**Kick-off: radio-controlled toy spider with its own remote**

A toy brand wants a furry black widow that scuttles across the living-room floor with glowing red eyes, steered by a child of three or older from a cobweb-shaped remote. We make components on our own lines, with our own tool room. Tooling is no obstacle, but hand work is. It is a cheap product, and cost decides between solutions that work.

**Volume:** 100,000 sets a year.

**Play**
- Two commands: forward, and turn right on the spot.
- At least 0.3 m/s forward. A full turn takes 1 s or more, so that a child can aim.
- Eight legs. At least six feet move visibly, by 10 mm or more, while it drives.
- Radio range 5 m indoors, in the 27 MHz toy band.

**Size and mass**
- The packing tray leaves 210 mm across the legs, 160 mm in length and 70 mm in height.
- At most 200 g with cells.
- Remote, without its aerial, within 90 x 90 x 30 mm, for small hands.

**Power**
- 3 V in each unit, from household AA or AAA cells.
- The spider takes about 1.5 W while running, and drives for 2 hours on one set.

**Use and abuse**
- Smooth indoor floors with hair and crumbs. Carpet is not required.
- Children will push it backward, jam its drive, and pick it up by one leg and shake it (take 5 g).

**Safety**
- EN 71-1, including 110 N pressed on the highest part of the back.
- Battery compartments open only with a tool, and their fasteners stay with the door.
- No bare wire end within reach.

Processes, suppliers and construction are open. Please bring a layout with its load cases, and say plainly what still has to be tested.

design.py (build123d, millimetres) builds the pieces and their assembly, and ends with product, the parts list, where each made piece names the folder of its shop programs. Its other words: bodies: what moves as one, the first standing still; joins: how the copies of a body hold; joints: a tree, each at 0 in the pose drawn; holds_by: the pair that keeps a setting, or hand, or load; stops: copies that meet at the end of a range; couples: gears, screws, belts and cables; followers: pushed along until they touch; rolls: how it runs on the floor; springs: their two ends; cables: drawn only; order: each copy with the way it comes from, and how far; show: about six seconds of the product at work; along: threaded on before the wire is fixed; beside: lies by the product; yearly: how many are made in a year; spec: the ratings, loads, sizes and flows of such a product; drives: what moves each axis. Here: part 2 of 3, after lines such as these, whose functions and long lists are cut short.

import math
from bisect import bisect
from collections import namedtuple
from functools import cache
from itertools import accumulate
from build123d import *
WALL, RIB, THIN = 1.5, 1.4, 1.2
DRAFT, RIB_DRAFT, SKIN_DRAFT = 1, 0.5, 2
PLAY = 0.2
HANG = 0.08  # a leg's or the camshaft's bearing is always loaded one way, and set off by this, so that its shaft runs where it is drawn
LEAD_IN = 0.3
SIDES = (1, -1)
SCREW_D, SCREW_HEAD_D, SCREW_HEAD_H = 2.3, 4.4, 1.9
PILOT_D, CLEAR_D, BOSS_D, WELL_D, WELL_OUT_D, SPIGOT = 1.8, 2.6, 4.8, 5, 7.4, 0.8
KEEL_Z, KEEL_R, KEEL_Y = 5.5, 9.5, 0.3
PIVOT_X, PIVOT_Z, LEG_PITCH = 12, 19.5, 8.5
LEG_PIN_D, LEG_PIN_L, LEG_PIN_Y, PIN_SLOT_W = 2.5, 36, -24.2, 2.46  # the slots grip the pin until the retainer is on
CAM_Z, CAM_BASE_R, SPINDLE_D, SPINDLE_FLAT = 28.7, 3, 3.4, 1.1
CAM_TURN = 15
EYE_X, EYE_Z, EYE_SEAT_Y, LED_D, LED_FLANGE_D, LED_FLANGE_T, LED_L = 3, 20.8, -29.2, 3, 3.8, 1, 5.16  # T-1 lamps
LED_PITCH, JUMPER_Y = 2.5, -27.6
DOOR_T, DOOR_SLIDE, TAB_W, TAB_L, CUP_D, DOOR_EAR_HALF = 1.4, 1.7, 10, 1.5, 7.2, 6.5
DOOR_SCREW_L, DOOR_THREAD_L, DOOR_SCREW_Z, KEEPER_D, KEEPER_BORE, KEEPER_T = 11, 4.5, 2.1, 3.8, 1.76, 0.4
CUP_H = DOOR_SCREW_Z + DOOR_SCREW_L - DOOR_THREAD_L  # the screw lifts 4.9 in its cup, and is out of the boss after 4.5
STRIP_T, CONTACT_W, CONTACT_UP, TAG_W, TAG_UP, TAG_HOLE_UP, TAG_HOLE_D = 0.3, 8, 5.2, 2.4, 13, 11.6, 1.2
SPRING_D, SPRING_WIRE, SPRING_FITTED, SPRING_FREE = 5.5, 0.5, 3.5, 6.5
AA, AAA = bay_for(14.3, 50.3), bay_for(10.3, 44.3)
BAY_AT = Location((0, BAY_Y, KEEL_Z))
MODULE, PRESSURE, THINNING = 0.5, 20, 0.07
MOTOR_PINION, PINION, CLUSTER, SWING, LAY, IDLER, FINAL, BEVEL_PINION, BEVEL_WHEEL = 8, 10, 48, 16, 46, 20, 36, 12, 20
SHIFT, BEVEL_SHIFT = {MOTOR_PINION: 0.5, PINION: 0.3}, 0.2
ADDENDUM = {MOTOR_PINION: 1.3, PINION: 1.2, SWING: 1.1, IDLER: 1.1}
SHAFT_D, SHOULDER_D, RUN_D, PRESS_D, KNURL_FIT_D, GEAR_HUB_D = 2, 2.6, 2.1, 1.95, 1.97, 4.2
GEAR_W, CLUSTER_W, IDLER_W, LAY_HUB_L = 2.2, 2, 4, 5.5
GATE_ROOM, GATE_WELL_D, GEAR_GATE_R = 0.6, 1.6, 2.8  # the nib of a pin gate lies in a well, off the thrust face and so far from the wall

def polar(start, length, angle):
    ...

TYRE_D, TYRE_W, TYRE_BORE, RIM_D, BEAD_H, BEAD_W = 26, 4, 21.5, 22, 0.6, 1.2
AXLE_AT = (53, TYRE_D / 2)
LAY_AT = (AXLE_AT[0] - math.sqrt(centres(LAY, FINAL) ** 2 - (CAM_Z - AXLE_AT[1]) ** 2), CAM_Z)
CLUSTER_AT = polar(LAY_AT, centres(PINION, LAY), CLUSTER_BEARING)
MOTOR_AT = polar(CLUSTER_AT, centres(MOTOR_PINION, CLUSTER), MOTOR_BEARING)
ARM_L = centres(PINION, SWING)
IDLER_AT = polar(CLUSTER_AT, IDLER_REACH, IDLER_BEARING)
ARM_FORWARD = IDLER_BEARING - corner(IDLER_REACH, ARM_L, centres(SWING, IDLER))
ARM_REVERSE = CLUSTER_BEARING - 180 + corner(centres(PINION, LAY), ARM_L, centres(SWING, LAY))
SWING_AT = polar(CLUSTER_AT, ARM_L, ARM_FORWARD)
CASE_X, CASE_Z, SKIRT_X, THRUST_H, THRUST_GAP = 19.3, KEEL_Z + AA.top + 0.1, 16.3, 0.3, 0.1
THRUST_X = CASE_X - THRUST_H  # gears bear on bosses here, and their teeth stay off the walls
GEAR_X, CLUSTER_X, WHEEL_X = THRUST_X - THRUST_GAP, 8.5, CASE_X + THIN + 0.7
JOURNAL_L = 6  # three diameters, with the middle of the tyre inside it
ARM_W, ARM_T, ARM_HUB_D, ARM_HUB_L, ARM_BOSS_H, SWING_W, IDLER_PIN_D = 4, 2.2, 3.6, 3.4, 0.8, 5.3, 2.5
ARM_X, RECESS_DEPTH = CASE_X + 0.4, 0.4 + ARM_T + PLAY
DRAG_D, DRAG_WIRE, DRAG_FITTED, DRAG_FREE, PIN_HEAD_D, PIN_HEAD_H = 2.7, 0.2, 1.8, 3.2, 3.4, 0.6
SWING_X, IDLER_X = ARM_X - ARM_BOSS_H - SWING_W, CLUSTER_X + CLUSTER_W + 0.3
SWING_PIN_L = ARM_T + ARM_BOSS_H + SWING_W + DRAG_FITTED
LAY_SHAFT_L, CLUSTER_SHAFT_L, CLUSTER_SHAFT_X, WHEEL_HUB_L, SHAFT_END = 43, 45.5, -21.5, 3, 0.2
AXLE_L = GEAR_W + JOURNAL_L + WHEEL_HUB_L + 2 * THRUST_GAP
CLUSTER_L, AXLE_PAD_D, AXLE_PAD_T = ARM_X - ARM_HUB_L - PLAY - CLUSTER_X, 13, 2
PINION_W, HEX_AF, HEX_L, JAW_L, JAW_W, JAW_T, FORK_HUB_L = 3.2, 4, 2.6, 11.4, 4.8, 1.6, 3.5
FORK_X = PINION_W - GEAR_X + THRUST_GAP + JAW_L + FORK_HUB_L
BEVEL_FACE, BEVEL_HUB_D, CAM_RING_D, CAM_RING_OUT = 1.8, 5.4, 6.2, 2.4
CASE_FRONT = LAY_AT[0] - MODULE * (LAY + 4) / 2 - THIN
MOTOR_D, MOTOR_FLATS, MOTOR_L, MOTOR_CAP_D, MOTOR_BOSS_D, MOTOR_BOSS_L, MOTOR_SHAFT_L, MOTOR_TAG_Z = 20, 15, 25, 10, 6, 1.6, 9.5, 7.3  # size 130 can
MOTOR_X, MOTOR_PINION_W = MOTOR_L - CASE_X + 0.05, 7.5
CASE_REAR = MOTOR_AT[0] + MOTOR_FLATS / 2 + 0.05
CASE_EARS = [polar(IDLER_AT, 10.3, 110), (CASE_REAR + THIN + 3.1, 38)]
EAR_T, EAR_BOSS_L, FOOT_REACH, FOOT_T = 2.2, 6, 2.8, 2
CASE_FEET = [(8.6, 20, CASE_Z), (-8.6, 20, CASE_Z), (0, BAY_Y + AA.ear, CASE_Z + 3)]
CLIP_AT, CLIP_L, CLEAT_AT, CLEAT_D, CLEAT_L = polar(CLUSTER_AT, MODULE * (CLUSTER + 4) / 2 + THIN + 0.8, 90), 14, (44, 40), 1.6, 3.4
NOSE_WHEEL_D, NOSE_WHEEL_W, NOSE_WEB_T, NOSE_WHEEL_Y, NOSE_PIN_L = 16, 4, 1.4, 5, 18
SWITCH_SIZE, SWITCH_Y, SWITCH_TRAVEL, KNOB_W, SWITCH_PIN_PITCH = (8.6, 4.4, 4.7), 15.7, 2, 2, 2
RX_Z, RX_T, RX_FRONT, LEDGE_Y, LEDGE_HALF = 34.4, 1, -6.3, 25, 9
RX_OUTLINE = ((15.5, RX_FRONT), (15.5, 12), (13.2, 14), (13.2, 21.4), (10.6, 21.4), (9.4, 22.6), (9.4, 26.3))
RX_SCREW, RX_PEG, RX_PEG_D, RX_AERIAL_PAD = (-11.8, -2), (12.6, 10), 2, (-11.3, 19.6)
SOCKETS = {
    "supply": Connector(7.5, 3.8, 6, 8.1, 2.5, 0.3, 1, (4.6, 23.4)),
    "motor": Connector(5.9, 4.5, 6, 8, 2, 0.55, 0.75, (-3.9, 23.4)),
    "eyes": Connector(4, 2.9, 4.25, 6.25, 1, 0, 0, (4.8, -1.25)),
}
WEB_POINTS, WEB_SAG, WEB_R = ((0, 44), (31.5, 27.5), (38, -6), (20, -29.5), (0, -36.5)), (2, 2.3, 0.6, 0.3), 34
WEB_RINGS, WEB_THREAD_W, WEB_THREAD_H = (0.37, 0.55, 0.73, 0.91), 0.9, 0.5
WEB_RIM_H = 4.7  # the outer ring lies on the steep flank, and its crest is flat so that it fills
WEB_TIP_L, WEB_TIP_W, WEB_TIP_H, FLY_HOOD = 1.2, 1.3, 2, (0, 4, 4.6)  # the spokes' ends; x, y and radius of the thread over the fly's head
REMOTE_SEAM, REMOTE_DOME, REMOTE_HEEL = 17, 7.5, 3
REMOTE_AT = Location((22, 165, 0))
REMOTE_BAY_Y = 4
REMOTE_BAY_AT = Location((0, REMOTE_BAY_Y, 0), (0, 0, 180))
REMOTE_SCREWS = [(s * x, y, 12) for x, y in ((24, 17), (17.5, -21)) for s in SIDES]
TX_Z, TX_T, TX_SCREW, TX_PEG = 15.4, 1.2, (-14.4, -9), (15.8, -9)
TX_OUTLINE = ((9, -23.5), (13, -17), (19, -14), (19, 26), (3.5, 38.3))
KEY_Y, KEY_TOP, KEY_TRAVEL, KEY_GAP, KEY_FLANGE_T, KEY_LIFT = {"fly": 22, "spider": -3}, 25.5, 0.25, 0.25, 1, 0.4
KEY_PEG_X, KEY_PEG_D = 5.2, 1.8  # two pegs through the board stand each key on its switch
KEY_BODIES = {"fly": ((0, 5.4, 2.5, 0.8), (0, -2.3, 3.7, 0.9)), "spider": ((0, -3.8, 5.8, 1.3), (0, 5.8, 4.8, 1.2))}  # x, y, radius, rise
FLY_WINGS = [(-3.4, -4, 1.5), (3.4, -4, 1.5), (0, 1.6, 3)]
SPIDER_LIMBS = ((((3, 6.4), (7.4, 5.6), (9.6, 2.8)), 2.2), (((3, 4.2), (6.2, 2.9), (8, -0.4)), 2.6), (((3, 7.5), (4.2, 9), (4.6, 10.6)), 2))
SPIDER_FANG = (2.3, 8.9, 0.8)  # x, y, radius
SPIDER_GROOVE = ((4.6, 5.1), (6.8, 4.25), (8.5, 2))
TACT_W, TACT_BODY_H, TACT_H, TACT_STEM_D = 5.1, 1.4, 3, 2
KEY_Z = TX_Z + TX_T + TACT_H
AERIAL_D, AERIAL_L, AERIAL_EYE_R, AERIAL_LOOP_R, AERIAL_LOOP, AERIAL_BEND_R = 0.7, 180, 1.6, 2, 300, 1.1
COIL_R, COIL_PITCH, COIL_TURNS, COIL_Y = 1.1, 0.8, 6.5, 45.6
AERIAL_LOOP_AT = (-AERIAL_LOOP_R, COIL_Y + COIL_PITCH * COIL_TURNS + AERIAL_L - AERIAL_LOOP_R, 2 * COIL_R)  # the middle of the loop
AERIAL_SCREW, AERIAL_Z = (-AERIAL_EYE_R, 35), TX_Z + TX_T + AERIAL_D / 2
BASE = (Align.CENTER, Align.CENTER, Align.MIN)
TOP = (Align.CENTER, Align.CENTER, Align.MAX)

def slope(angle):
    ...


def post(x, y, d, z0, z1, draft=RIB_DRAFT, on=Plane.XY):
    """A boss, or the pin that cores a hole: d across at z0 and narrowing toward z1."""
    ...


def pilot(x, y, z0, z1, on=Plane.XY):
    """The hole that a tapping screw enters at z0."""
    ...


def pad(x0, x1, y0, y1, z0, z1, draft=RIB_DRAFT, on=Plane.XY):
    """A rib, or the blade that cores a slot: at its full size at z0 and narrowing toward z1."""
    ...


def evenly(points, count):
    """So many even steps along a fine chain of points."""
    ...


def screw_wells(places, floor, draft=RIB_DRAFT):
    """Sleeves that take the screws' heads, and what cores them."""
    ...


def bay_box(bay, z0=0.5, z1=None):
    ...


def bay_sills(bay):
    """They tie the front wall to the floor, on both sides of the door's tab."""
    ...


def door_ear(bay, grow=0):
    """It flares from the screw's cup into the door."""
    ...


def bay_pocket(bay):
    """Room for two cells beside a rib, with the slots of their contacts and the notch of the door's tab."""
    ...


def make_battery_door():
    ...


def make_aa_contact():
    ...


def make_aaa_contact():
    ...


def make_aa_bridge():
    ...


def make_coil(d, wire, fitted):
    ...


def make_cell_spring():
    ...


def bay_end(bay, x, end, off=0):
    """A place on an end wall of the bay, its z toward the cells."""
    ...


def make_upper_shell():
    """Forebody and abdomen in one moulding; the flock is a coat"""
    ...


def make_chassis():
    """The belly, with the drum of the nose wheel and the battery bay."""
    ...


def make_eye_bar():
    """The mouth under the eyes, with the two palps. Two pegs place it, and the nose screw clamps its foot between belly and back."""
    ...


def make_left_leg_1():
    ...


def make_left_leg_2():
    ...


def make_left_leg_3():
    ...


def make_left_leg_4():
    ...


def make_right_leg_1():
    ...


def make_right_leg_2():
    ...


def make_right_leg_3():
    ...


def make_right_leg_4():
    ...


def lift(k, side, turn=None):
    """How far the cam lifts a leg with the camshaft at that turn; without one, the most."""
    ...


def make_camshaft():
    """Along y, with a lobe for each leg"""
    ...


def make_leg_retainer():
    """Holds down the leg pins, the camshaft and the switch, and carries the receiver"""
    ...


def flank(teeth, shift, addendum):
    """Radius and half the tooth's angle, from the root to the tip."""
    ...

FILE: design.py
def toothed(teeth, profile):
    """A wheel's outline, its first tooth on +x."""
    spot = lambda k, way, r, half: polar((0, 0), r, 360 * k / teeth + way * math.degrees(half))
    edges = []
    for k in range(teeth):
        up, down = [spot(k, -1, *p) for p in profile], [spot(k, 1, *p) for p in reversed(profile)]
        edges += [Edge.make_line(*up[:2]), Edge.make_spline(up[1:]), Edge.make_line(up[-1], down[0]), Edge.make_spline(down[:-1]), Edge.make_line(*down[-2:])]
        edges.append(Edge.make_line(down[-1], spot(k + 1, -1, *profile[0])))
    return Face(Wire(edges))


@cache
def spur(teeth):
    return toothed(teeth, flank(teeth, SHIFT.get(teeth, 0), ADDENDUM.get(teeth, 1)))


def bore(d, length):
    """A through hole with a lead-in at each end."""
    return [post(0, 0, d, 0, length, 0), *(post(0, 0, d + LEAD_IN, z, z + way * LEAD_IN, 45) for z, way in ((0, 1), (length, -1)))]


def gear_gate():
    """Where the gate of a gear that bears on a thrust boss lies, as (x, z)."""
    return GEAR_GATE_R, GATE_ROOM - THRUST_H


def arm_gate():
    """The arm's back bears on the wall itself."""
    return ARM_L / 2, GATE_ROOM


def gate_well(x, z):
    return post(x, 0, GATE_WELL_D, 0, z, SKIN_DRAFT)


def make_gear(teeth, width, length, bore_d):
    """Teeth on z = 0, and a hub up to the length."""
    with BuildPart() as gear:
        extrude(spur(teeth), width, (0, 0, 1))
        if length > width:
            add(post(0, 0, GEAR_HUB_D + 0.2, width, length))
        if teeth >= FINAL:
            with BuildSketch(Plane.XY.offset(width)):
                Circle(MODULE * teeth / 2 - 2)
                Circle(GEAR_HUB_D / 2 + 0.6, mode=Mode.SUBTRACT)
            extrude(amount=THIN - width, mode=Mode.SUBTRACT)
        if teeth >= IDLER:
            add(gate_well(*gear_gate()), mode=Mode.SUBTRACT)
        add(bore(bore_d, length), mode=Mode.SUBTRACT)
    return gear.part


def make_motor_pinion():
    """Pressed on flush with the end of the motor's shaft."""
    return make_gear(MOTOR_PINION, MOTOR_PINION_W, MOTOR_PINION_W, PRESS_D)


def make_clutch_pinion():
    """Loose on the cluster shaft, and driven by its hexagon."""
    with BuildPart() as pinion:
        extrude(spur(PINION), PINION_W, (0, 0, 1))
        with BuildSketch(Plane.XY.offset(PINION_W)):
            RegularPolygon(HEX_AF / 2, 6, major_radius=False)
        extrude(amount=HEX_L)
        chamfer(pinion.edges().group_by(Axis.Z)[-1], LEAD_IN)
        add(bore(RUN_D, PINION_W + HEX_L), mode=Mode.SUBTRACT)
    return pinion.part


def make_clutch_fork():
    """Its jaws lie on two flats of the pinion's hexagon. When the toy is pushed backward or a wheel is held they spread 0.3 each, a strain
    of 0.9%, and let the corners pass at 10 mN m: five times what running takes, and 20 MPa in the weakest tooth."""
    outer, tip = HEX_AF / 2 + JAW_T, FORK_HUB_L + JAW_L
    with BuildPart() as fork:
        add(pad(-JAW_W / 2 - 0.1, JAW_W / 2 + 0.1, -outer - 0.1, outer + 0.1, 0, tip))
        fillet(fork.edges().sort_by(SortBy.LENGTH)[-4:], 0.8)
        add(pad(-JAW_W, JAW_W, -HEX_AF / 2 - 0.01, HEX_AF / 2 + 0.01, tip, FORK_HUB_L), mode=Mode.SUBTRACT)
        add(bore(PRESS_D, FORK_HUB_L), mode=Mode.SUBTRACT)
    return fork.part


def make_swing_gear():
    return make_gear(SWING, SWING_W, SWING_W, RUN_D)


def make_idler():
    return make_gear(IDLER, IDLER_W, GEAR_X - IDLER_X, IDLER_PIN_D + RUN_D - SHAFT_D)


def make_left_lay_gear():
    return make_gear(LAY, GEAR_W, LAY_HUB_L, RUN_D)


def make_right_lay_gear():
    """One moulding with the bevel pinion that drives the camshaft."""
    heel = GEAR_X - bevel_heel(BEVEL_PINION)
    with BuildPart() as gear:
        add(make_gear(LAY, GEAR_W, GEAR_W, RUN_D))
        add(post(0, 0, MODULE * BEVEL_PINION + 1.2, THIN, heel))
        add(Plane((0, 0, heel), x_dir=(1, 0, 0), z_dir=(0, 0, -1)) * make_bevel(BEVEL_PINION, 0.4))
        add([post(0, 0, RUN_D, 0, GEAR_X, 0), bore(RUN_D, heel + BEVEL_FACE)[-1]], mode=Mode.SUBTRACT)
    return gear.part


def make_wheel_gear():
    return make_gear(FINAL, GEAR_W, GEAR_W, PRESS_D)


def make_cluster_gear():
    with BuildPart() as cluster:
        extrude(spur(CLUSTER), CLUSTER_W, (0, 0, 1))
        extrude(spur(PINION), CLUSTER_L, (0, 0, 1))
        add(bore(PRESS_D, CLUSTER_L), mode=Mode.SUBTRACT)
    return cluster.part


def bevel_heel(teeth):
    """From the apex of the cones to the back of the teeth."""
    return MODULE * (BEVEL_PINION + BEVEL_WHEEL - teeth) / 2 + 0.5


def make_bevel(teeth, tip):
    """Straight bevel teeth with their heel on z = 0 and the apex below, turned to so much over the pitch radius."""
    mate, heel = BEVEL_PINION + BEVEL_WHEEL - teeth, bevel_heel(teeth)
    cone, shift = math.atan2(teeth, mate), BEVEL_SHIFT * (1 if teeth < mate else -1)
    virtual = teeth / math.cos(cone)
    profile = [(r * math.cos(cone) * heel / (MODULE * mate / 2 - (r - MODULE * virtual / 2) * math.sin(cone)), half / math.cos(cone)) for r, half in flank(virtual, shift, 1 + shift)]
    toe = 1 - BEVEL_FACE / heel
    with BuildPart() as bevel:
        add(Solid.make_loft([toothed(teeth, profile).outer_wire(), Pos(Z=-BEVEL_FACE) * toothed(teeth, [(r * toe, half) for r, half in profile]).outer_wire()], ruled=True))
        Cylinder(MODULE * teeth / 2 + tip, 4 * BEVEL_FACE, mode=Mode.INTERSECT)
    return bevel.part


def make_bevel_wheel():
    """Pressed on to the floor of its socket; the flat carries the torque. Should the press fit let go, the case and the lay shaft keep it in mesh."""
    hub = LAY_AT[0] - bevel_heel(BEVEL_WHEEL) - CASE_FRONT - THIN - PLAY
    with BuildPart() as wheel:
        add([make_bevel(BEVEL_WHEEL, 0.2), post(0, 0, BEVEL_HUB_D, 0, hub)])
        with BuildSketch(Plane.XY.offset(5.5 - bevel_heel(BEVEL_WHEEL))):
            Circle(SPINDLE_D / 2 - 0.04)
            with Locations((SPINDLE_FLAT + 1, 0)):
                Rectangle(2, SPINDLE_D, mode=Mode.SUBTRACT)
        extrude(amount=hub, mode=Mode.SUBTRACT)
        add([post(0, 0, SPINDLE_D + 0.05, hub - 1, hub, 0), post(0, 0, SHAFT_D, hub, THIN - BEVEL_FACE)], mode=Mode.SUBTRACT)
    return wheel.part


def make_swing_arm():
    with BuildPart() as arm:
        with BuildSketch():
            with Locations((ARM_L / 2, 0)):
                SlotCenterToCenter(ARM_L, ARM_W)
        extrude(amount=ARM_T)
        Cylinder(ARM_HUB_D / 2, ARM_T + ARM_HUB_L, align=BASE)
        with Locations((ARM_L, 0)):
            Cylinder(ARM_HUB_D / 2, ARM_T + ARM_BOSS_H, align=BASE)
            Hole(PRESS_D / 2)
        add([*bore(RUN_D, ARM_T + ARM_HUB_L), gate_well(*arm_gate())], mode=Mode.SUBTRACT)
    return arm.part


def make_swing_pin():
    """The underside of its head lies on z = 0; the tip is pressed in flush with the arm's back."""
    with BuildPart() as pin:
        Cylinder(SHAFT_D / 2, SWING_PIN_L, align=BASE)
        Cylinder(PIN_HEAD_D / 2, PIN_HEAD_H, align=TOP)
        chamfer(pin.edges().group_by(Axis.Z)[0] + pin.edges().group_by(Axis.Z)[-1], SHAFT_END)
    return pin.part


def make_drag_spring():
    """Presses the swing gear on the arm with 0.5 N. The drag, 0.13 mN m, swings the arm with five times its weight."""
    return make_coil(DRAG_D, DRAG_WIRE, DRAG_FITTED)


def make_pin(length, d=SHAFT_D, shoulders=None):
    with BuildPart() as pin:
        Cylinder(d / 2, length, align=BASE)
        chamfer(pin.edges().filter_by(GeomType.CIRCLE), SHAFT_END)
        if shoulders:
            add(post(0, 0, SHOULDER_D, *shoulders, 0))
    return pin.part


def lay_shoulders():
    """They keep the two lay gears apart."""
    return [LAY_SHAFT_L / 2 + x for x in (BEVEL_FACE - bevel_heel(BEVEL_PINION) + THRUST_GAP, GEAR_X - LAY_HUB_L - THRUST_GAP)]


def cluster_shoulders():
    """Clutch fork and cluster gear are pressed up to them."""
    return [x - CLUSTER_SHAFT_X for x in (FORK_X, CLUSTER_X)]


def make_lay_shaft():
    """It stands still, pressed to the floor of its hole in the left wall."""
    return make_pin(LAY_SHAFT_L, shoulders=lay_shoulders())


def make_cluster_shaft():
    return make_pin(CLUSTER_SHAFT_L, shoulders=cluster_shoulders())


def make_nose_pin():
    return make_pin(NOSE_PIN_L)


def make_axle():
    """Wheel gear and wheel are pressed on flush with its ends."""
    return make_pin(AXLE_L)


def make_wheel():
    """Dished: its hollow side, on z = 0, reaches over the journal of the gear case."""
    hub_z = THRUST_X + JOURNAL_L + THRUST_GAP - WHEEL_X
    with BuildPart() as wheel:
        with BuildSketch(Plane.XZ):
            rim, inside, middle, fit, hub = RIM_D / 2, RIM_D / 2 - THIN, TYRE_W / 2, KNURL_FIT_D / 2, GEAR_HUB_D / 2 + 0.2
            Polygon((inside, 0), (rim, 0), (rim, middle - BEAD_W / 2), (rim + BEAD_H, middle - BEAD_W / 4), (rim + BEAD_H, middle + BEAD_W / 4), (rim, middle + BEAD_W / 2), (rim, TYRE_W),
                    (inside, TYRE_W), (hub + 0.1, hub_z + PLAY + THIN), (hub, hub_z + WHEEL_HUB_L), (fit, hub_z + WHEEL_HUB_L), (fit, hub_z + 0.2), (fit + 0.2, hub_z), (hub - 0.3, hub_z),
                    (hub, hub_z + PLAY), (inside - 0.1, TYRE_W - THIN), align=None)
        revolve(axis=Axis.Z)
    return wheel.part


def make_tyre():
    with BuildPart() as tyre:
        with BuildSketch(Plane.XZ) as section:
            rim, middle = TYRE_BORE / 2, TYRE_W / 2
            Polygon((rim, 0), (TYRE_D / 2, 0), (TYRE_D / 2, TYRE_W), (rim, TYRE_W), (rim, middle + BEAD_W / 2), (rim + BEAD_H, middle + BEAD_W / 4),
                    (rim + BEAD_H, middle - BEAD_W / 4), (rim, middle - BEAD_W / 2), align=None)
            fillet(section.vertices().group_by(Axis.X)[-1], 1)
        revolve(axis=Axis.Z)
    return tyre.part


def make_nose_wheel():
    """Hard and crowned, so that it skids sideways in a turn."""
    with BuildPart() as wheel:
        with BuildSketch(Plane.XZ) as section:
            rim, half, hub, web = NOSE_WHEEL_D / 2, NOSE_WHEEL_W / 2, GEAR_HUB_D / 2, NOSE_WEB_T / 2
            side = [(PRESS_D / 2, half), (hub, half), (hub + 0.2, web), (rim - 2.2, web), (rim - 2, 1.3), (rim, 1.3)]
            Polygon(*[(r, -z) for r, z in side], *reversed(side), align=None)
            fillet(section.vertices().group_by(Axis.X)[-1], 1.2)
        revolve(axis=Axis.Z)
    return wheel.part


# ---------------------------------------------------------------- gear case

def belt(circles, grow=0):
    """The outline of a belt round circles (x, y, r) that are listed anticlockwise."""
    pairs = list(zip(circles, circles[1:] + circles[:1]))
    normals = [math.degrees(math.atan2(b[1] - a[1], b[0] - a[0]) - math.acos((a[2] - b[2]) / math.dist(a[:2], b[:2]))) for a, b in pairs]
    edges = []
    for (a, b), here, then in zip(pairs, normals, normals[1:] + normals[:1]):
        edges.append(Edge.make_line(polar(a, a[2] + grow, here), polar(b, b[2] + grow, here)))
        edges.append(Edge.make_three_point_arc(*(polar(b, b[2] + grow, here + (then - here) % 360 * t) for t in (0, 0.5, 1))))
    return Face(Wire(edges))


def case_room(side, grow, x0, x1):
    """The room round gears and motor from x0 to x1, grown by a wall and drafted from the split."""
    tip = lambda teeth: MODULE * (teeth + 4) / 2
    circles = [(*AXLE_AT, tip(FINAL) - 0.2), (CASE_REAR - 2, CASE_Z + 1, 2), (CASE_REAR - 3, MOTOR_AT[1] + 7.5, 3), (*CLUSTER_AT, tip(CLUSTER)), (*IDLER_AT, tip(IDLER)), (*LAY_AT, tip(LAY))]
    section = Plane.YZ.offset(side * x0) * belt(circles, grow + (CASE_X - x0) * slope(RIB_DRAFT))
    return Solid.extrude_taper(section if side > 0 else -section, (side * (x1 - x0), 0, 0), RIB_DRAFT)


def across(side, y0, y1, z0, z1, x0, x1, draft=RIB_DRAFT):
    return pad(y0, y1, z0, z1, side * x0, side * x1, draft, Plane.YZ)


def stud(side, at, d, x0, x1, draft=RIB_DRAFT):
    return post(*at, d, side * x0, side * x1, draft, Plane.YZ)


def case_saddle(side):
    """What is left open for the battery bay."""
    return across(side, 10, 90, -5, CASE_Z + 0.15, -1, SKIRT_X)


def arm_recess(grow):
    """The swing arm's room in the left wall; its flanks are the arm's stops."""
    middle, sweep = (ARM_FORWARD + ARM_REVERSE) / 2, ARM_FORWARD - ARM_REVERSE
    with BuildSketch(Plane.YZ.offset(CASE_X)) as recess:
        with Locations(CLUSTER_AT):
            Circle(ARM_W / 2 + 0.3 + grow)
            Polygon((0, 0), *(polar((0, 0), ARM_L, middle + sweep * t) for t in (-0.5, 0, 0.5)), align=None)
            for angle in (ARM_FORWARD, ARM_REVERSE):
                with Locations(polar((0, 0), ARM_L / 2, angle)):
                    Rectangle(ARM_L, ARM_W + 0.04 + 2 * grow, rotation=angle)
        SlotArc(Edge.make_three_point_arc(*(polar(CLUSTER_AT, ARM_L, middle + sweep * t) for t in (-0.5, 0, 0.5))), ARM_W + 0.6 + 2 * grow)
    return recess.sketch


def rear_foot_slot():
    _, y, z = CASE_FEET[2]
    with BuildPart() as fork:
        with BuildSketch(Plane.XY.offset(z - 1)):
            with Locations((0, y + 2)):
                SlotCenterToCenter(4, CLEAR_D, rotation=90)
        extrude(amount=3)
    return fork.part


def cam_ring(grow=0):
    """The camshaft's rear bearing is one closed ring on the left half, in a notch of the right."""
    return post(0, CAM_Z, CAM_RING_D + grow, CAM_RING_OUT + grow - CASE_FRONT, -CASE_FRONT - 1 - 10 * grow, 0, Plane.XZ)


def cam_bore(reach=4):
    return post(0, CAM_Z - HANG, SPINDLE_D + PLAY, reach - CASE_FRONT, -CASE_FRONT - 2, 0, Plane.XZ)


def case_bearings(side):
    """Each shaft, where its boss ends, and its hole's size and end. The lay shaft's holes are blind."""
    journal, cluster = THRUST_X + JOURNAL_L, side * (CLUSTER_SHAFT_X + CLUSTER_SHAFT_L * (side > 0)) + SHAFT_END
    lay = (PRESS_D, LAY_SHAFT_L / 2) if side > 0 else (SHAFT_D + 0.04, LAY_SHAFT_L / 2 + PLAY)
    return (AXLE_AT, journal, RUN_D, journal), (LAY_AT, lay[1] + 1, *lay), (CLUSTER_AT, cluster, RUN_D, cluster)


def case_bores(side):
    """With a lead-in at each mouth."""
    holes = []
    for at, _, d, end in case_bearings(side):
        mouth = CASE_X + RECESS_DEPTH if side > 0 and at == CLUSTER_AT else THRUST_X
        holes += [stud(side, at, d, mouth, end, 0), stud(side, at, d + 2 * LEAD_IN, mouth, mouth + 0.5, 45)]
    return holes


def motor_seat():
    """A sleeve from the left wall that takes the motor's front boss and stops its face; it is open toward the cluster gear."""
    face, bore_d = MOTOR_X + 0.05, MOTOR_BOSS_D + 0.06
    with BuildPart() as seat:
        add(stud(1, MOTOR_AT, bore_d + 2 * RIB, CASE_X + 0.5, face))
        add([stud(1, MOTOR_AT, bore_d, face, CASE_X + 1), stud(1, MOTOR_AT, bore_d + 2 * LEAD_IN, face, face + 0.5, 45)], mode=Mode.SUBTRACT)
        add(stud(1, CLUSTER_AT, MODULE * (CLUSTER + 2) + 0.9, face, CASE_X + 1), mode=Mode.SUBTRACT)
    return seat.part


def wire_clips(side):
    """A finger over the top for the supply leads and the aerial; on the right, two pegs that keep the motor's leads off the tyre."""
    y, z = CLIP_AT
    clips = [across(side, y - 1, y + 1, z - 1.2, z + 1, 0, RIB), across(side, y - 1, y + 1, z + 0.6, z + 2, 0, CLIP_L)]
    return clips + [stud(side, polar(CLEAT_AT, CLEAT_D / 2 + 0.5, 90 * s), CLEAT_D, CASE_X, CASE_X + THIN + CLEAT_L) for s in SIDES if side < 0]


def motor_holes():
    """In the right wall, for the motor's end cap and its tags."""
    (y, z), span = MOTOR_AT, (CASE_X - 1, CASE_X + THIN, 0)
    return [stud(-1, MOTOR_AT, MOTOR_CAP_D + 0.1, *span), stud(-1, MOTOR_AT, MOTOR_CAP_D + 0.9, CASE_X, CASE_X + 0.6, 45), *(across(-1, y - 1.5, y + 1.5, z + s * MOTOR_TAG_Z - 0.6, z + s * MOTOR_TAG_Z + 0.6, *span) for s in SIDES)]


def make_case(side):
    (foot_x, foot_y, _), (_, heel_y, heel_z) = CASE_FEET[0], CASE_FEET[2]
    wall_x, (motor_y, motor_z), swell = CASE_X + THIN, MOTOR_AT, foot_x * slope(RIB_DRAFT)
    with BuildPart() as case:
        add(case_room(side, THIN, 0, wall_x))
        add([stud(side, at, GEAR_HUB_D + 0.4, CASE_X, x) for at, x, *_ in case_bearings(side)])
        add([stud(side, AXLE_AT, AXLE_PAD_D, CASE_X, CASE_X + AXLE_PAD_T), *wire_clips(side)])
        add(case_saddle(side), mode=Mode.SUBTRACT)
        add(across(side, foot_y - FOOT_REACH, CASE_FRONT + 3, CASE_Z - swell, CASE_Z + FOOT_T + swell, 0, foot_x + FOOT_REACH))
        with BuildSketch(Plane.YZ):  # the front foot's root
            root = foot_y + WELL_OUT_D / 2 + PLAY
            Polygon((root - 1, CASE_Z + FOOT_T - 1), (CASE_FRONT + 1, CASE_Z + FOOT_T - 1), (CASE_FRONT + 1, CASE_Z + FOOT_T + CASE_FRONT + 1 - root), align=None)
        extrude(amount=side * (foot_x + FOOT_REACH - PLAY), taper=RIB_DRAFT)
        add(across(side, LEDGE_Y, CASE_FRONT + 3, RX_Z - RIB, RX_Z, 0, LEDGE_HALF))  # under the receiver's sockets
        add(across(side, CASE_REAR + 0.5, heel_y + 1.7, heel_z, heel_z + RIB, 0, 3))
        with BuildSketch(Plane.YZ):  # the rear foot's gusset
            toe, (ear_y, ear_z) = heel_y - WELL_D / 2, CASE_EARS[1]
            Polygon((CASE_REAR + 0.5, heel_z + 1), (toe, heel_z + 1), (toe, heel_z + 3), (ear_y + 1, ear_z - 1.6), (CASE_REAR + 0.5, ear_z - 1.6), align=None)
        extrude(amount=side * THIN, taper=DRAFT)
        for at, toward in zip(CASE_EARS, (290, 180)):
            d, x1 = (WELL_OUT_D, EAR_T) if side > 0 else (BOSS_D + 0.1, EAR_BOSS_L)
            add([stud(side, at, d, 0, x1, DRAFT), stud(side, polar(at, 2.4, toward), 4, 0, EAR_T, DRAFT)])
        add(case_room(side, 0, -1, CASE_X), mode=Mode.SUBTRACT)
        add(across(side, motor_y - 6, CASE_REAR + 0.5, motor_z - MOTOR_D / 2 - 1.5, motor_z - MOTOR_D / 2, CASE_X + 0.5, 0))
        add([stud(side, at, ARM_HUB_D, CASE_X + 0.5, THRUST_X) for at in (AXLE_AT, LAY_AT, IDLER_AT if side > 0 else CLUSTER_AT)])
        if side > 0:
            extrude(arm_recess(THIN), RECESS_DEPTH + THIN, (1, 0, 0))
            extrude(arm_recess(0), RECESS_DEPTH, (1, 0, 0), mode=Mode.SUBTRACT)
            add([stud(side, IDLER_AT, IDLER_PIN_D, THRUST_X, IDLER_X + 0.4), motor_seat(), cam_ring()])
            add([cam_bore(), *(stud(side, at, d, -1, x, 0) for at in CASE_EARS for d, x in ((WELL_D, SPIGOT), (CLEAR_D, EAR_T)))], mode=Mode.SUBTRACT)
        else:
            add(across(side, motor_y - MOTOR_FLATS / 2 - RIB, motor_y - MOTOR_FLATS / 2 - 0.05, motor_z - 7, motor_z + 7, CASE_X + 0.5, 0))
            add(across(side, motor_y - 0.7, motor_y + 0.7, motor_z + MOTOR_D / 2 + 0.05, motor_z + MOTOR_D / 2 + 2.9, CASE_X + 0.5, 0))
            add([stud(side, at, BOSS_D, 0, -SPIGOT, DRAFT) for at in CASE_EARS])
            add([pilot(*at, SPIGOT, -EAR_BOSS_L - 1, Plane.YZ) for at in CASE_EARS], mode=Mode.SUBTRACT)
            add([*motor_holes(), cam_ring(PLAY)], mode=Mode.SUBTRACT)
        add([*case_bores(side), rear_foot_slot()], mode=Mode.SUBTRACT)
        with BuildSketch(Plane.XY.offset(CASE_Z - 1)):
            with Locations((side * (foot_x + 2), foot_y)):
                SlotCenterToCenter(4, CLEAR_D)
        extrude(amount=FOOT_T + 2, mode=Mode.SUBTRACT)
    return case.part


def make_left_gear_case():
    return make_case(1)


def make_right_gear_case():
    return make_case(-1)


# ---------------------------------------------------------------- remote

def web_points():
    """Anticlockwise from the bottom."""
    return [*reversed(WEB_POINTS), *((-x, y) for x, y in WEB_POINTS[1:-1])]


def web(size, z=0, tip_r=1.5):
    """The cobweb's outline at a share of its full size."""
    points, sags = web_points(), [*reversed(WEB_SAG), *WEB_SAG]
    edges = []
    for a, b, sag in zip(points, points[1:] + points[:1], sags):
        a, b = Vector(*a) * size, Vector(*b) * size
        edges.append(Edge.make_three_point_arc(a, (a + b) / 2 + Vector(0, 0, 1).cross(b - a).normalized() * sag * size, b))
    face = Face(Wire(edges))
    return (face.fillet_2d(tip_r * size, face.vertices()) if tip_r else face).moved(Pos(Z=z))


def web_ring(size, z=REMOTE_SEAM):
    outer, inner = (web(size + s * WEB_THREAD_W / WEB_R / 2, z, tip_r=0).outer_wire() for s in SIDES)
    return Face(outer, [inner])


@cache
def remote_dome(wall=0):
    """The front as a solid; with a wall, the room in it, which reaches past the seam."""
    foot, r, top = REMOTE_SEAM - (wall > 0) * 0.5, WEB_R - wall, REMOTE_SEAM + REMOTE_DOME - wall
    fine = [(r * math.cos(t) ** 0.72 - 0.4 * math.sin(t) ** 0.72, foot + (top - foot) * math.sin(t) ** 0.72) for t in ((k / 100) ** 2 * 1.5 for k in range(101))]
    return Solid.make_loft([web(radius / WEB_R, z).outer_wire() for radius, z in evenly(fine, 20)[0]])


@cache
def remote_tub(wall=0):
    """The back as a solid; with a wall, the room in it, which reaches past the seam."""
    r, heel, top = WEB_R - wall - 0.4, REMOTE_HEEL - wall / 2, REMOTE_SEAM + bool(wall)
    fine = [(r - heel + heel * math.sin(t), wall + heel * (1 - math.cos(t)) - 0.12 * heel) for t in (0.5 + k * 0.105 for k in range(11))]
    fine[0] = (fine[0][0], wall)
    return Solid.make_loft([web(radius / WEB_R, z).outer_wire() for radius, z in evenly([*fine, (r + 0.4, top)], 14)[0]])


@cache
def key_outline(name, grow=0):
    """About its switch."""
    with BuildSketch() as outline:
        for x, y, r, _ in KEY_BODIES[name]:
            with Locations((x, y)):
                Circle(r + grow)
        if name == "fly":
            add(belt(FLY_WINGS, grow))
        else:
            for points, width in (*SPIDER_LIMBS, (SPIDER_GROOVE, 2)):
                for s in SIDES:
                    SlotArc(Edge.make_three_point_arc(*((s * x, y) for x, y in points)), width + 2 * grow)
    return Face(outline.face().outer_wire())


def key_flange(name):
    return {"fly": (13, 18), "spider": (24, 24)}[name]


def make_key(name):
    """Stands on its switch at z = 0."""
    high, (wide, long) = KEY_TOP - KEY_Z, key_flange(name)
    with BuildPart() as key:
        with BuildSketch():
            with Locations((0, 1 if name == "spider" else 0)):
                RectangleRounded(wide, long, 4)
        extrude(amount=KEY_FLANGE_T)
        extrude(key_outline(name), high, (0, 0, 1), taper=RIB_DRAFT)
        for x, y, r, rise in KEY_BODIES[name]:
            ball = ((r - 0.5) ** 2 + rise * rise) / (2 * rise)
            add(Solid.make_sphere(ball, Plane((x, y, high + rise - ball)), math.degrees(math.asin(1 - (rise + 0.05) / ball))))
        add(key_hollows(name), mode=Mode.SUBTRACT)
        add([post(s * KEY_PEG_X, 0, KEY_PEG_D + 0.05, 0, TX_Z - KEY_Z - 0.4) for s in SIDES])
        chamfer(key.edges().group_by(Axis.Z)[0], LEAD_IN)
        if name == "spider":
            x, y, r = SPIDER_FANG
            add([Solid.make_sphere(r, Plane((s * x, y, high - 0.1)), 0) for s in SIDES])
            with BuildSketch(Plane.XY.offset(high - 1)):
                for s in SIDES:
                    SlotArc(Edge.make_three_point_arc(*((s * x, y) for x, y in (*SPIDER_GROOVE[:2], (9.1, 0.4)))), 0.7)
            extrude(amount=2, mode=Mode.SUBTRACT)
    return key.part


def key_hollows(name):
    holes = ((0, 5.2, 2.8), (0, 2.9, 3.4), (0, -3, 3.7)) if name == "fly" else ((0, -4.8, 7), (0, 5.4, 7.4), (6, 4.6, 2.2), (-6, 4.6, 2.2))
    return [post(x, y, d, 0, KEY_TOP - KEY_Z - (2 if x else 1), DRAFT) for x, y, d in holes]


def make_fly_key():
    return make_key("fly")


def make_spider_key():
    return make_key("spider")


def key_holes():
    """Each is stepped open at its foot, to find its key."""
    steps = (KEY_GAP + 0.06, 7), (KEY_GAP + 0.06 + LEAD_IN, KEY_FLANGE_T + KEY_LIFT + 0.5)
    return [Solid.extrude_taper(key_outline(name, grow).moved(Pos(0, y, KEY_Z)), (0, 0, high), RIB_DRAFT) for name, y in KEY_Y.items() for grow, high in steps]


def web_tips():
    """The spokes stand out past the corners, except at the aerial."""
    tips = []
    for x, y in web_points():
        if (x, y) != WEB_POINTS[0]:
            with BuildPart() as tip:
                with BuildSketch(Plane.XY.offset(REMOTE_SEAM)):
                    with Locations(polar((x, y), WEB_TIP_L - 1.4, way := math.degrees(math.atan2(y, x)))):
                        SlotOverall(2.8, WEB_TIP_W, rotation=way)
                extrude(amount=WEB_TIP_H, taper=SKIN_DRAFT)
                fillet(tip.edges().group_by(Axis.Z)[-1], 0.4)
            tips.append(tip.part)
    return tips


def aerial_notch():
    return post(0, AERIAL_Z, AERIAL_D + 0.5, -WEB_POINTS[0][1] + 5, -WEB_POINTS[0][1] - 2, 0, Plane.XZ)


def make_remote_front():
    with BuildPart() as threads:
        extrude(web_ring(WEB_RINGS[-1]), WEB_RIM_H, (0, 0, 1))
        with BuildSketch(Plane.XY.offset(REMOTE_SEAM)):
            add([web_ring(size, 0) for size in WEB_RINGS[:-1]])
            for x, y in web_points():
                with Locations((0.62 * x, 0.62 * y)):
                    Rectangle(0.8 * math.hypot(x, y), WEB_THREAD_W + 0.1, rotation=math.degrees(math.atan2(y, x)))
            with Locations((FLY_HOOD[0], KEY_Y["fly"] + FLY_HOOD[1])):
                Circle(FLY_HOOD[2] + WEB_THREAD_W)
                Circle(FLY_HOOD[2], mode=Mode.SUBTRACT)
        extrude(amount=REMOTE_DOME + 2)
        add(remote_dome(-WEB_THREAD_H), mode=Mode.INTERSECT)
    with BuildPart() as fittings:
        add([post(x, y, BOSS_D + 0.2, REMOTE_SEAM + REMOTE_DOME, z) for x, y, z in REMOTE_SCREWS])
        for name, y in KEY_Y.items():  # guides that end clear of the flanges, so that no key is held down
            add(Solid.extrude_taper(key_outline(name, KEY_GAP + THIN).moved(Pos(0, y, KEY_Z + KEY_FLANGE_T + KEY_LIFT + 6)), (0, 0, -6), RIB_DRAFT))
        add(remote_dome(WALL / 2) + pad(-WEB_R, WEB_R, -WEB_R, WEB_R, 0, REMOTE_SEAM, 0), mode=Mode.INTERSECT)
    with BuildPart() as front:
        add([remote_dome(), threads.part, *web_tips()])
        add(remote_dome(WALL), mode=Mode.SUBTRACT)
        add(fittings.part)
        add([pilot(x, y, z, REMOTE_SEAM + 3.2) for x, y, z in REMOTE_SCREWS], mode=Mode.SUBTRACT)
        add([*key_holes(), aerial_notch()], mode=Mode.SUBTRACT)
    return front.part


def remote_door_pilot():
    return REMOTE_BAY_AT * pilot(0, AAA.ear, CUP_H, TX_Z)

def make_remote_back():
    """With the bay for two AAA cells"""
    sleeves, wells, holes = screw_wells(REMOTE_SCREWS, 0.8, DRAFT)
    with BuildPart() as bay:
        add([bay_box(AAA), *bay_sills(AAA), post(0, AAA.ear, BOSS_D + 0.3, 1, TX_Z - 1)])
        add(pad(-AAA.half - THIN, AAA.half + THIN, 0, AAA.end + RIB + DOOR_SLIDE + THIN, 0.8, 2 * DOOR_T, 0))
        with BuildSketch(Plane.XY.offset(0.8)):
            with Locations((0, AAA.ear + DOOR_SLIDE / 2)):
                SlotCenterToCenter(DOOR_SLIDE, CUP_D + PLAY + 2 * THIN, rotation=90)
        extrude(amount=CUP_H + THIN - 0.8, taper=DRAFT)
        extrude(Pos(0, DOOR_SLIDE, 0.8) * door_ear(AAA, 2 * PLAY + THIN), 2 * DOOR_T - 0.8, (0, 0, 1))
    with BuildPart() as fittings:
        add([REMOTE_BAY_AT * bay.part, *sleeves])
        add([post(*at, BOSS_D + 0.2, 0.8, TX_Z) for at in (AERIAL_SCREW, TX_SCREW)])
        add([post(*TX_PEG, RX_PEG_D + 1.6, 0.8, TX_Z), post(*TX_PEG, RX_PEG_D, TX_Z, TX_Z + TX_T + 0.5, 0)])
        add([pad(-3, 3, y - 0.6, y + 0.6, AAA.top - 0.5, TX_Z, 0) for y in KEY_Y.values()])
        add(remote_tub(RIB / 2), mode=Mode.INTERSECT)
    with BuildPart() as back:
        add(remote_tub())
        add(remote_tub(RIB), mode=Mode.SUBTRACT)
        add(fittings.part)
        add([REMOTE_BAY_AT * bay_pocket(AAA), *wells, *holes, aerial_notch()], mode=Mode.SUBTRACT)
        add([pilot(*at, TX_Z, 2.5) for at in (AERIAL_SCREW, TX_SCREW)], mode=Mode.SUBTRACT)
        add(remote_door_pilot(), mode=Mode.SUBTRACT)
    return back.part


def make_aerial():
    """One wire: the eye under its screw, a short coil at the case, the whip, and a loop that anchors the bead over the tip."""
    eye_y, r, coil_end = AERIAL_SCREW[1], AERIAL_BEND_R, COIL_Y + COIL_PITCH * COIL_TURNS
    _, tip, high = AERIAL_LOOP_AT
    turns = [k * math.pi / 4 for k in range(round(8 * COIL_TURNS) + 1)]
    coil = [(r + COIL_R * math.sin(t), COIL_Y + COIL_PITCH * t / math.tau, COIL_R * (1 - math.cos(t))) for t in turns]
    with BuildPart() as aerial:
        with BuildLine() as path:
            CenterArc((-AERIAL_EYE_R, eye_y), AERIAL_EYE_R, 360 - AERIAL_LOOP, AERIAL_LOOP)
            Line((0, eye_y), (0, COIL_Y - r))
            Spline((0, COIL_Y - r), (*polar((r, COIL_Y - r), r, 135), 0), *coil, (*polar((r, coil_end + r), r, 225), high), (0, coil_end + r, high), tangents=((0, 1), (0, 1)), tangent_scalars=(1, 1))
            Line((0, coil_end + r, high), (0, tip, high))
            ThreePointArc(*((*polar((-AERIAL_LOOP_R, tip), AERIAL_LOOP_R, angle), high) for angle in (0, AERIAL_LOOP / 2, AERIAL_LOOP)))
        with BuildSketch(Plane(path.wire() @ 0, z_dir=path.wire() % 0)):
            Circle(AERIAL_D / 2)
        sweep(path=path.wire())
    return aerial.part


def make_bead_half(way):
    """About the middle of the aerial's loop, above it (way 1) or below it (way -1), with half the wire's groove."""
    r, deep = AERIAL_LOOP_R, AERIAL_D / 2 + THIN
    with BuildPart() as half:
        Cylinder(r + deep, deep, align=BASE if way > 0 else TOP)
        fillet(half.edges().filter_by(GeomType.CIRCLE).sort_by(Axis.Z)[-1 if way > 0 else 0], 1)
        with BuildLine() as path:
            Line((r, -3 * r), (r, 0))
            ThreePointArc(*(polar((0, 0), r, angle) for angle in (0, AERIAL_LOOP / 2, AERIAL_LOOP)))
        with BuildSketch(Plane(path.wire() @ 0, x_dir=(0, 0, 1), z_dir=path.wire() % 0)):
            Circle(AERIAL_D / 2 - 0.02)
        sweep(path=path.wire(), mode=Mode.SUBTRACT)
        if way > 0:
            add(post(0, 0, 1.57, -1, 0.8, 0), mode=Mode.SUBTRACT)
        else:
            add(post(0, 0, 1.6, -0.5, 0.7, 0))
    return half.part


def make_aerial_bead():
    """The lower half, with the peg."""
    return make_bead_half(-1)


def make_bead_lid():
    """Pressed on the peg, then welded to the lower half by ultrasound."""
    return make_bead_half(1)


# ---------------------------------------------------------------- boards

def rx_outline():
    return [*RX_OUTLINE, *((-x, y) for x, y in reversed(RX_OUTLINE))]


def rx_holes():
    return [(*RX_SCREW, CLEAR_D), (*RX_PEG, RX_PEG_D + PLAY)]


def socket_pins(name):
    """Pin 1, then pin 2."""
    socket = SOCKETS[name]
    return [(socket.at[0] - s * socket.pitch / 2, socket.at[1] + socket.row, socket.drill) for s in SIDES]


def tx_outline():
    return [*TX_OUTLINE, *((-x, y) for x, y in reversed(TX_OUTLINE))]


def tx_holes():
    tags = [(s * AAA.pitch / 2, REMOTE_BAY_Y - AAA.end + STRIP_T / 2, TAG_W + 0.15) for s in SIDES]
    return [(*TX_SCREW, CLEAR_D), (*TX_PEG, RX_PEG_D + PLAY), (*AERIAL_SCREW, CLEAR_D), *tags]


def key_peg_holes():
    return [(s * KEY_PEG_X, y, KEY_PEG_D + 2 * KEY_GAP) for y in KEY_Y.values() for s in SIDES]


def make_board(outline, holes, thickness):
    with BuildPart() as board:
        with BuildSketch():
            Polygon(*outline, align=None)
            for x, y, d in holes:
                with Locations((x, y)):
                    Circle(d / 2, mode=Mode.SUBTRACT)
        extrude(amount=thickness)
    return board.part


def make_receiver():
    return make_board(rx_outline(), rx_holes() + socket_pins("supply") + socket_pins("motor"), RX_T)


def make_transmitter():
    return make_board(tx_outline(), tx_holes() + key_peg_holes(), TX_T)


# ---------------------------------------------------------------- bought parts

def make_screw(length, neck=0):
    with BuildPart() as screw:
        with BuildSketch(Plane.XZ):
            r, head = SCREW_D / 2, SCREW_HEAD_D / 2
            waist = [(r, -neck), (PILOT_D / 2, -neck), (PILOT_D / 2, 0)] if neck else [(r, 0)]
            point = [(PILOT_D / 2 - 0.2, -length), (r, 0.45 - length)] if neck else [(0.25, -length), (r, 1.84 - length)]
            Polygon((0, -length), *point, *waist, (head, 0), (head, 1.1), (1.45, SCREW_HEAD_H), (0, SCREW_HEAD_H), align=None)
        revolve(axis=Axis.Z)
        with BuildSketch(Plane.XY.offset(SCREW_HEAD_H)):
            Rectangle(2.4, 0.55)
            Rectangle(0.55, 2.4)
        extrude(amount=-1, mode=Mode.SUBTRACT)
    return screw.part


def make_keeper():
    """A springy washer that passes the door screw's thread once. It then grips the neck and turns with it, so the thread cannot wind back through it."""
    with BuildPart() as keeper:
        Cylinder(KEEPER_D / 2, KEEPER_T, align=BASE)
        Hole(KEEPER_BORE / 2)
    return keeper.part


def make_cell(bay, pip_d):
    with BuildPart() as cell:
        Cylinder(bay.cell_d / 2, bay.cell_l - 1.2, align=BASE)
        chamfer(cell.edges().filter_by(GeomType.CIRCLE), 0.4)
        Cylinder(pip_d / 2, bay.cell_l, align=BASE)
    return cell.part


def make_led():
    with BuildPart() as led:
        Cylinder(LED_D / 2, LED_L, align=BASE)
        fillet(led.edges().group_by(Axis.Z)[-1], 1.4)
        Cylinder(LED_FLANGE_D / 2, LED_FLANGE_T, align=BASE)
        with GridLocations(LED_PITCH, 0, 2, 1):
            Box(0.5, 0.5, 4, align=TOP)
    return led.part


def make_motor():
    with BuildPart() as motor:
        Cylinder(MOTOR_D / 2, MOTOR_L, align=TOP)
        Box(MOTOR_FLATS, MOTOR_D, MOTOR_L, align=TOP, mode=Mode.INTERSECT)
        Cylinder(MOTOR_BOSS_D / 2, MOTOR_BOSS_L, align=BASE)
        with Locations((0, 0, -MOTOR_L)):
            Cylinder(MOTOR_CAP_D / 2, 2, align=TOP)
            with GridLocations(0, 2 * MOTOR_TAG_Z, 1, 2):
                Box(2, 0.3, 4, align=TOP)
        Hole(SHAFT_D / 2 + 0.03)
    return motor.part


def make_motor_shaft():
    with BuildPart() as shaft:
        with Locations((0, 0, MOTOR_SHAFT_L)):
            Cylinder(SHAFT_D / 2, MOTOR_SHAFT_L + MOTOR_L + 1.8, align=TOP)
    return shaft.part


def make_capacitor():
    with BuildPart() as capacitor:
        Cylinder(2.2, 1.8)
        fillet(capacitor.edges().filter_by(GeomType.CIRCLE), 0.8)
        Box(0.5, 2 * MOTOR_TAG_Z - 0.3, 0.5)
    return capacitor.part


def make_switch():
    long, wide, high = SWITCH_SIZE
    with BuildPart() as switch:
        Box(long, wide, high, align=BASE)
        with Locations((0, 0, 0.4)):
            Box(KNOB_W + 2 * SWITCH_TRAVEL + 1, wide - 1, 2, align=BASE, mode=Mode.SUBTRACT)
        Box(KNOB_W + SWITCH_TRAVEL + 0.2, KNOB_W + 0.1, 1, mode=Mode.SUBTRACT)
        with Locations((0, 0.6, high)), GridLocations(SWITCH_PIN_PITCH, 0, 3, 1):
            Box(0.4, 0.8, 3, align=BASE)
    return switch.part


def make_switch_slider():
    with BuildPart() as slider:
        with Locations((0, 0, 0.42)):
            Box(KNOB_W + SWITCH_TRAVEL + 1, SWITCH_SIZE[1] - 1.04, 1.96, align=BASE)
            Box(KNOB_W, KNOB_W, 3.8, align=TOP)
    return slider.part


def make_tact_switch():
    with BuildPart() as switch:
        Box(TACT_W, TACT_W, TACT_BODY_H, align=BASE)
        with GridLocations(TACT_W, 3.7, 2, 2):
            Box(1.4, 0.5, 0.25, align=BASE)
        with Locations((0, 0, 0.3)):
            Cylinder(TACT_STEM_D / 2 + 0.63, 0.5 + KEY_TRAVEL, align=BASE, mode=Mode.SUBTRACT)
            Cylinder(TACT_STEM_D / 2 + 0.03, TACT_H, align=BASE, mode=Mode.SUBTRACT)
    return switch.part


def make_tact_plunger():
    with BuildPart() as plunger:
        with Locations((0, 0, 0.3 + KEY_TRAVEL)):
            Cylinder(TACT_STEM_D / 2 + 0.6, 0.5, align=BASE)
            Cylinder(TACT_STEM_D / 2, TACT_H - 0.3 - KEY_TRAVEL, align=BASE)
    return plunger.part


def make_plug(name, grip=0):
    """Seated in its socket, which opens toward +z; the rib is its key."""
    socket = SOCKETS[name]
    wide, deep = socket.wide / 2 - 0.5 - grip, socket.deep / 2 - 0.5
    with BuildPart() as plug:
        add(pad(-wide, wide, -deep, deep, 1.2, socket.mated, 0))
        add(pad(-0.5, 0.5, 0, socket.deep / 2, 1.8, socket.mated, 0))
        add(pad(-wide - 0.4, wide + 0.4, -deep, deep, socket.mated - 0.7, socket.mated, 0))
    return plug.part


def make_socket(name):
    """With legs through the board, clipped after soldering, or with tails that lie on it."""
    socket = SOCKETS[name]
    with BuildPart() as housing:
        Box(socket.wide, socket.deep, socket.high, align=BASE)
        for x in (s * socket.pitch / 2 for s in SIDES):
            add(post(x, socket.row, socket.drill - 0.1, 0, -RX_T - 0.8, 0) if socket.drill else pad(x - 0.15, x + 0.15, -socket.deep / 2, 0.2 - socket.deep / 2, 0, -0.7, 0))
        add(make_plug(name, 0.02), mode=Mode.SUBTRACT)
    return housing.part


# ---------------------------------------------------------------- places

def on_shaft(at, x, way=1, turn=0):
    """On a shaft of the gearbox: z along +x or -x, the first tooth turned from +y toward +z."""
    return Plane((x, *at), x_dir=(0, *polar((0, 0), 1, turn)), z_dir=(way, 0, 0)).location


def meshed(at, teeth, turn, mate_at, mate_teeth):
    """The turn at which a mate's gaps meet a wheel's teeth."""
    line = math.degrees(math.atan2(mate_at[1] - at[1], mate_at[0] - at[0]))
    return line + 180 + ((line - turn) * teeth + 180) / mate_teeth


def along_y(x, y, z, way=1):
    return Plane((x, y, z), x_dir=(1, 0, 0), z_dir=(0, way, 0)).location


def leg_at(k, side):
    return Location((side * PIVOT_X, 0, PIVOT_Z), (0, -side * lift(k, side, CAM_TURN), 0))


def socket_at(name):
    socket = SOCKETS[name]
    return Location((*socket.at, RX_Z + RX_T)) if socket.drill else Location((*socket.at, RX_Z + RX_T + socket.deep / 2), (90, 0, 0))


def cell_places(bay):
    """The cell on +x has its minus at the tags' end; springs, then cells."""
    ends = [(s * bay.pitch / 2, s) for s in SIDES]
    return [bay_end(bay, x, end, STRIP_T) for x, end in ends], [bay_end(bay, x, end, STRIP_T + SPRING_FITTED) for x, end in ends]


def from_below(x, y, z):
    return Location((x, y, z), (180, 0, 0))


BEVEL_TURN = 180 + (180 - (CAM_TURN - 270) * BEVEL_WHEEL) / BEVEL_PINION
CLUSTER_TURN = meshed(LAY_AT, LAY, BEVEL_TURN, CLUSTER_AT, PINION)
MOTOR_TURN = meshed(CLUSTER_AT, CLUSTER, CLUSTER_TURN, MOTOR_AT, MOTOR_PINION)
SWING_TURN = meshed(CLUSTER_AT, PINION, CLUSTER_TURN, SWING_AT, SWING)
IDLER_TURN = meshed(SWING_AT, SWING, SWING_TURN, IDLER_AT, IDLER)
LAY_TURN = {1: meshed(IDLER_AT, IDLER, IDLER_TURN, LAY_AT, LAY), -1: BEVEL_TURN}
FINAL_TURN = {s: meshed(LAY_AT, LAY, LAY_TURN[s], AXLE_AT, FINAL) for s in SIDES}
CAM_AT = Location((0, 0, CAM_Z), (0, CAM_TURN, 0))
SWITCH_AT = Location((0, SWITCH_Y, KEEL_Z + RIB))
REMOTE_CELLS_AT = REMOTE_AT * REMOTE_BAY_AT
BAYS = (BAY_AT, AA), (REMOTE_CELLS_AT, AAA)
SPRINGS_AT = [at * place for at, bay in BAYS for place in cell_places(bay)[0]]

if __name__ == "__main__":
    short_screw, long_screw, door_screw, keeper = make_screw(6), make_screw(8), make_screw(DOOR_SCREW_L, DOOR_SCREW_L - DOOR_THREAD_L), make_keeper()
    wheel_gear, axle, wheel, tyre = make_wheel_gear(), make_axle(), make_wheel(), make_tyre()
    aa_contact, aaa_contact, spring, led = make_aa_contact(), make_aaa_contact(), make_cell_spring(), make_led()
    leg_pin, aa_cell, aaa_cell, tact, plunger = make_pin(LEG_PIN_L, LEG_PIN_D), make_cell(AA, 5.1), make_cell(AAA, 3.7), make_tact_switch(), make_tact_plunger()
    assembly = Compound(children=[
        make_chassis(),  # Chassis-1
        make_upper_shell(),  # Upper shell-1
        make_eye_bar(),  # Eye bar-1
        *[along_y(s * EYE_X, EYE_SEAT_Y + LED_FLANGE_T, EYE_Z, -1) * Rot(Z=90) * led for s in SIDES],  # Eye
        leg_at(1, 1) * make_left_leg_1(),  # Left leg 1-1
        leg_at(2, 1) * make_left_leg_2(),  # Left leg 2-1
        leg_at(3, 1) * make_left_leg_3(),  # Left leg 3-1
        leg_at(4, 1) * make_left_leg_4(),  # Left leg 4-1
        leg_at(1, -1) * make_right_leg_1(),  # Right leg 1-1
        leg_at(2, -1) * make_right_leg_2(),  # Right leg 2-1
        leg_at(3, -1) * make_right_leg_3(),  # Right leg 3-1
        leg_at(4, -1) * make_right_leg_4(),  # Right leg 4-1
        *[along_y(s * PIVOT_X, LEG_PIN_Y, PIVOT_Z) * leg_pin for s in SIDES],  # Leg pin
        make_leg_retainer(),  # Leg retainer-1
        CAM_AT * make_camshaft(),  # Camshaft-1
        CAM_AT * Plane((0, LAY_AT[0] - bevel_heel(BEVEL_WHEEL), 0), x_dir=(0, 0, 1), z_dir=(0, -1, 0)).location * make_bevel_wheel(),  # Bevel wheel-1
        make_left_gear_case(),  # Left gear case-1
        make_right_gear_case(),  # Right gear case-1
        on_shaft(MOTOR_AT, MOTOR_X) * make_motor(),  # Motor-1
        on_shaft(MOTOR_AT, MOTOR_X) * make_motor_shaft(),  # Motor shaft-1
        on_shaft(MOTOR_AT, MOTOR_X - MOTOR_L - 3.2) * make_capacitor(),  # Motor capacitor-1
        on_shaft(MOTOR_AT, MOTOR_X + MOTOR_SHAFT_L - MOTOR_PINION_W, 1, MOTOR_TURN) * make_motor_pinion(),  # Motor pinion-1
        on_shaft(CLUSTER_AT, -GEAR_X, 1, CLUSTER_TURN) * make_clutch_pinion(),  # Clutch pinion-1
        on_shaft(CLUSTER_AT, FORK_X, -1, CLUSTER_TURN) * make_clutch_fork(),  # Clutch fork-1
        on_shaft(CLUSTER_AT, CLUSTER_X, 1, CLUSTER_TURN) * make_cluster_gear(),  # Cluster gear-1
        on_shaft(CLUSTER_AT, CLUSTER_SHAFT_X) * make_cluster_shaft(),  # Cluster shaft-1
        on_shaft(CLUSTER_AT, ARM_X + ARM_T, -1, ARM_FORWARD) * make_swing_arm(),  # Swing arm-1
        on_shaft(SWING_AT, SWING_X, 1, SWING_TURN) * make_swing_gear(),  # Swing gear-1
        on_shaft(SWING_AT, SWING_X - DRAG_FITTED) * make_swing_pin(),  # Swing pin-1
        on_shaft(SWING_AT, SWING_X - DRAG_FITTED) * make_drag_spring(),  # Drag spring-1
        on_shaft(IDLER_AT, GEAR_X, -1, IDLER_TURN) * make_idler(),  # Idler-1
        on_shaft(LAY_AT, -LAY_SHAFT_L / 2) * make_lay_shaft(),  # Lay shaft-1
        on_shaft(LAY_AT, GEAR_X, -1, LAY_TURN[1]) * make_left_lay_gear(),  # Left lay gear-1
        on_shaft(LAY_AT, -GEAR_X, 1, LAY_TURN[-1]) * make_right_lay_gear(),  # Right lay gear-1
        *[on_shaft(AXLE_AT, s * GEAR_X, -s, FINAL_TURN[s]) * wheel_gear for s in SIDES],  # Wheel gear
        *[on_shaft(AXLE_AT, s * (GEAR_X - GEAR_W), s) * axle for s in SIDES],  # Axle
        *[on_shaft(AXLE_AT, s * WHEEL_X, s) * wheel for s in SIDES],  # Wheel
        *[on_shaft(AXLE_AT, s * WHEEL_X, s) * tyre for s in SIDES],  # Tyre
        on_shaft((NOSE_WHEEL_Y, NOSE_WHEEL_D / 2), 0) * make_nose_wheel(),  # Nose wheel-1
        on_shaft((NOSE_WHEEL_Y, NOSE_WHEEL_D / 2), -NOSE_PIN_L / 2) * make_nose_pin(),  # Nose pin-1
        SWITCH_AT * make_switch(),  # Power switch-1
        SWITCH_AT * Pos(SWITCH_TRAVEL / 2) * make_switch_slider(),  # Switch slider-1
        Pos(Z=RX_Z) * make_receiver(),  # Receiver-1
        socket_at("supply") * make_socket("supply"),  # Supply socket-1
        socket_at("supply") * make_plug("supply"),  # Supply plug-1
        socket_at("motor") * make_socket("motor"),  # Motor socket-1
        socket_at("motor") * make_plug("motor"),  # Motor plug-1
        socket_at("eyes") * make_socket("eyes"),  # Eyes socket-1
        socket_at("eyes") * make_plug("eyes"),  # Eyes plug-1
        *[BAY_AT * bay_end(AA, s * AA.pitch / 2, 1) * aa_contact for s in SIDES],  # AA contact
        *[REMOTE_CELLS_AT * bay_end(AAA, s * AAA.pitch / 2, 1) * aaa_contact for s in SIDES],  # AAA contact
        *[at * spring for at in SPRINGS_AT],  # Cell spring
        BAY_AT * bay_end(AA, 0, -1) * make_aa_bridge(),  # AA bridge-1
        *[BAY_AT * place * aa_cell for place in cell_places(AA)[1]],  # AA cell
        BAY_AT * make_battery_door(),  # Battery door-1
        REMOTE_AT * make_remote_back(),  # Remote back-1
        REMOTE_AT * make_remote_front(),  # Remote front-1
        REMOTE_AT * Pos(0, KEY_Y["fly"], KEY_Z) * make_fly_key(),  # Fly key-1
        REMOTE_AT * Pos(0, KEY_Y["spider"], KEY_Z) * make_spider_key(),  # Spider key-1
        REMOTE_AT * Pos(Z=TX_Z) * make_transmitter(),  # Transmitter-1
        *[REMOTE_AT * Pos(0, y, TX_Z + TX_T) * tact for y in KEY_Y.values()],  # Key switch
        *[REMOTE_AT * Pos(0, y, TX_Z + TX_T) * plunger for y in KEY_Y.values()],  # Key plunger
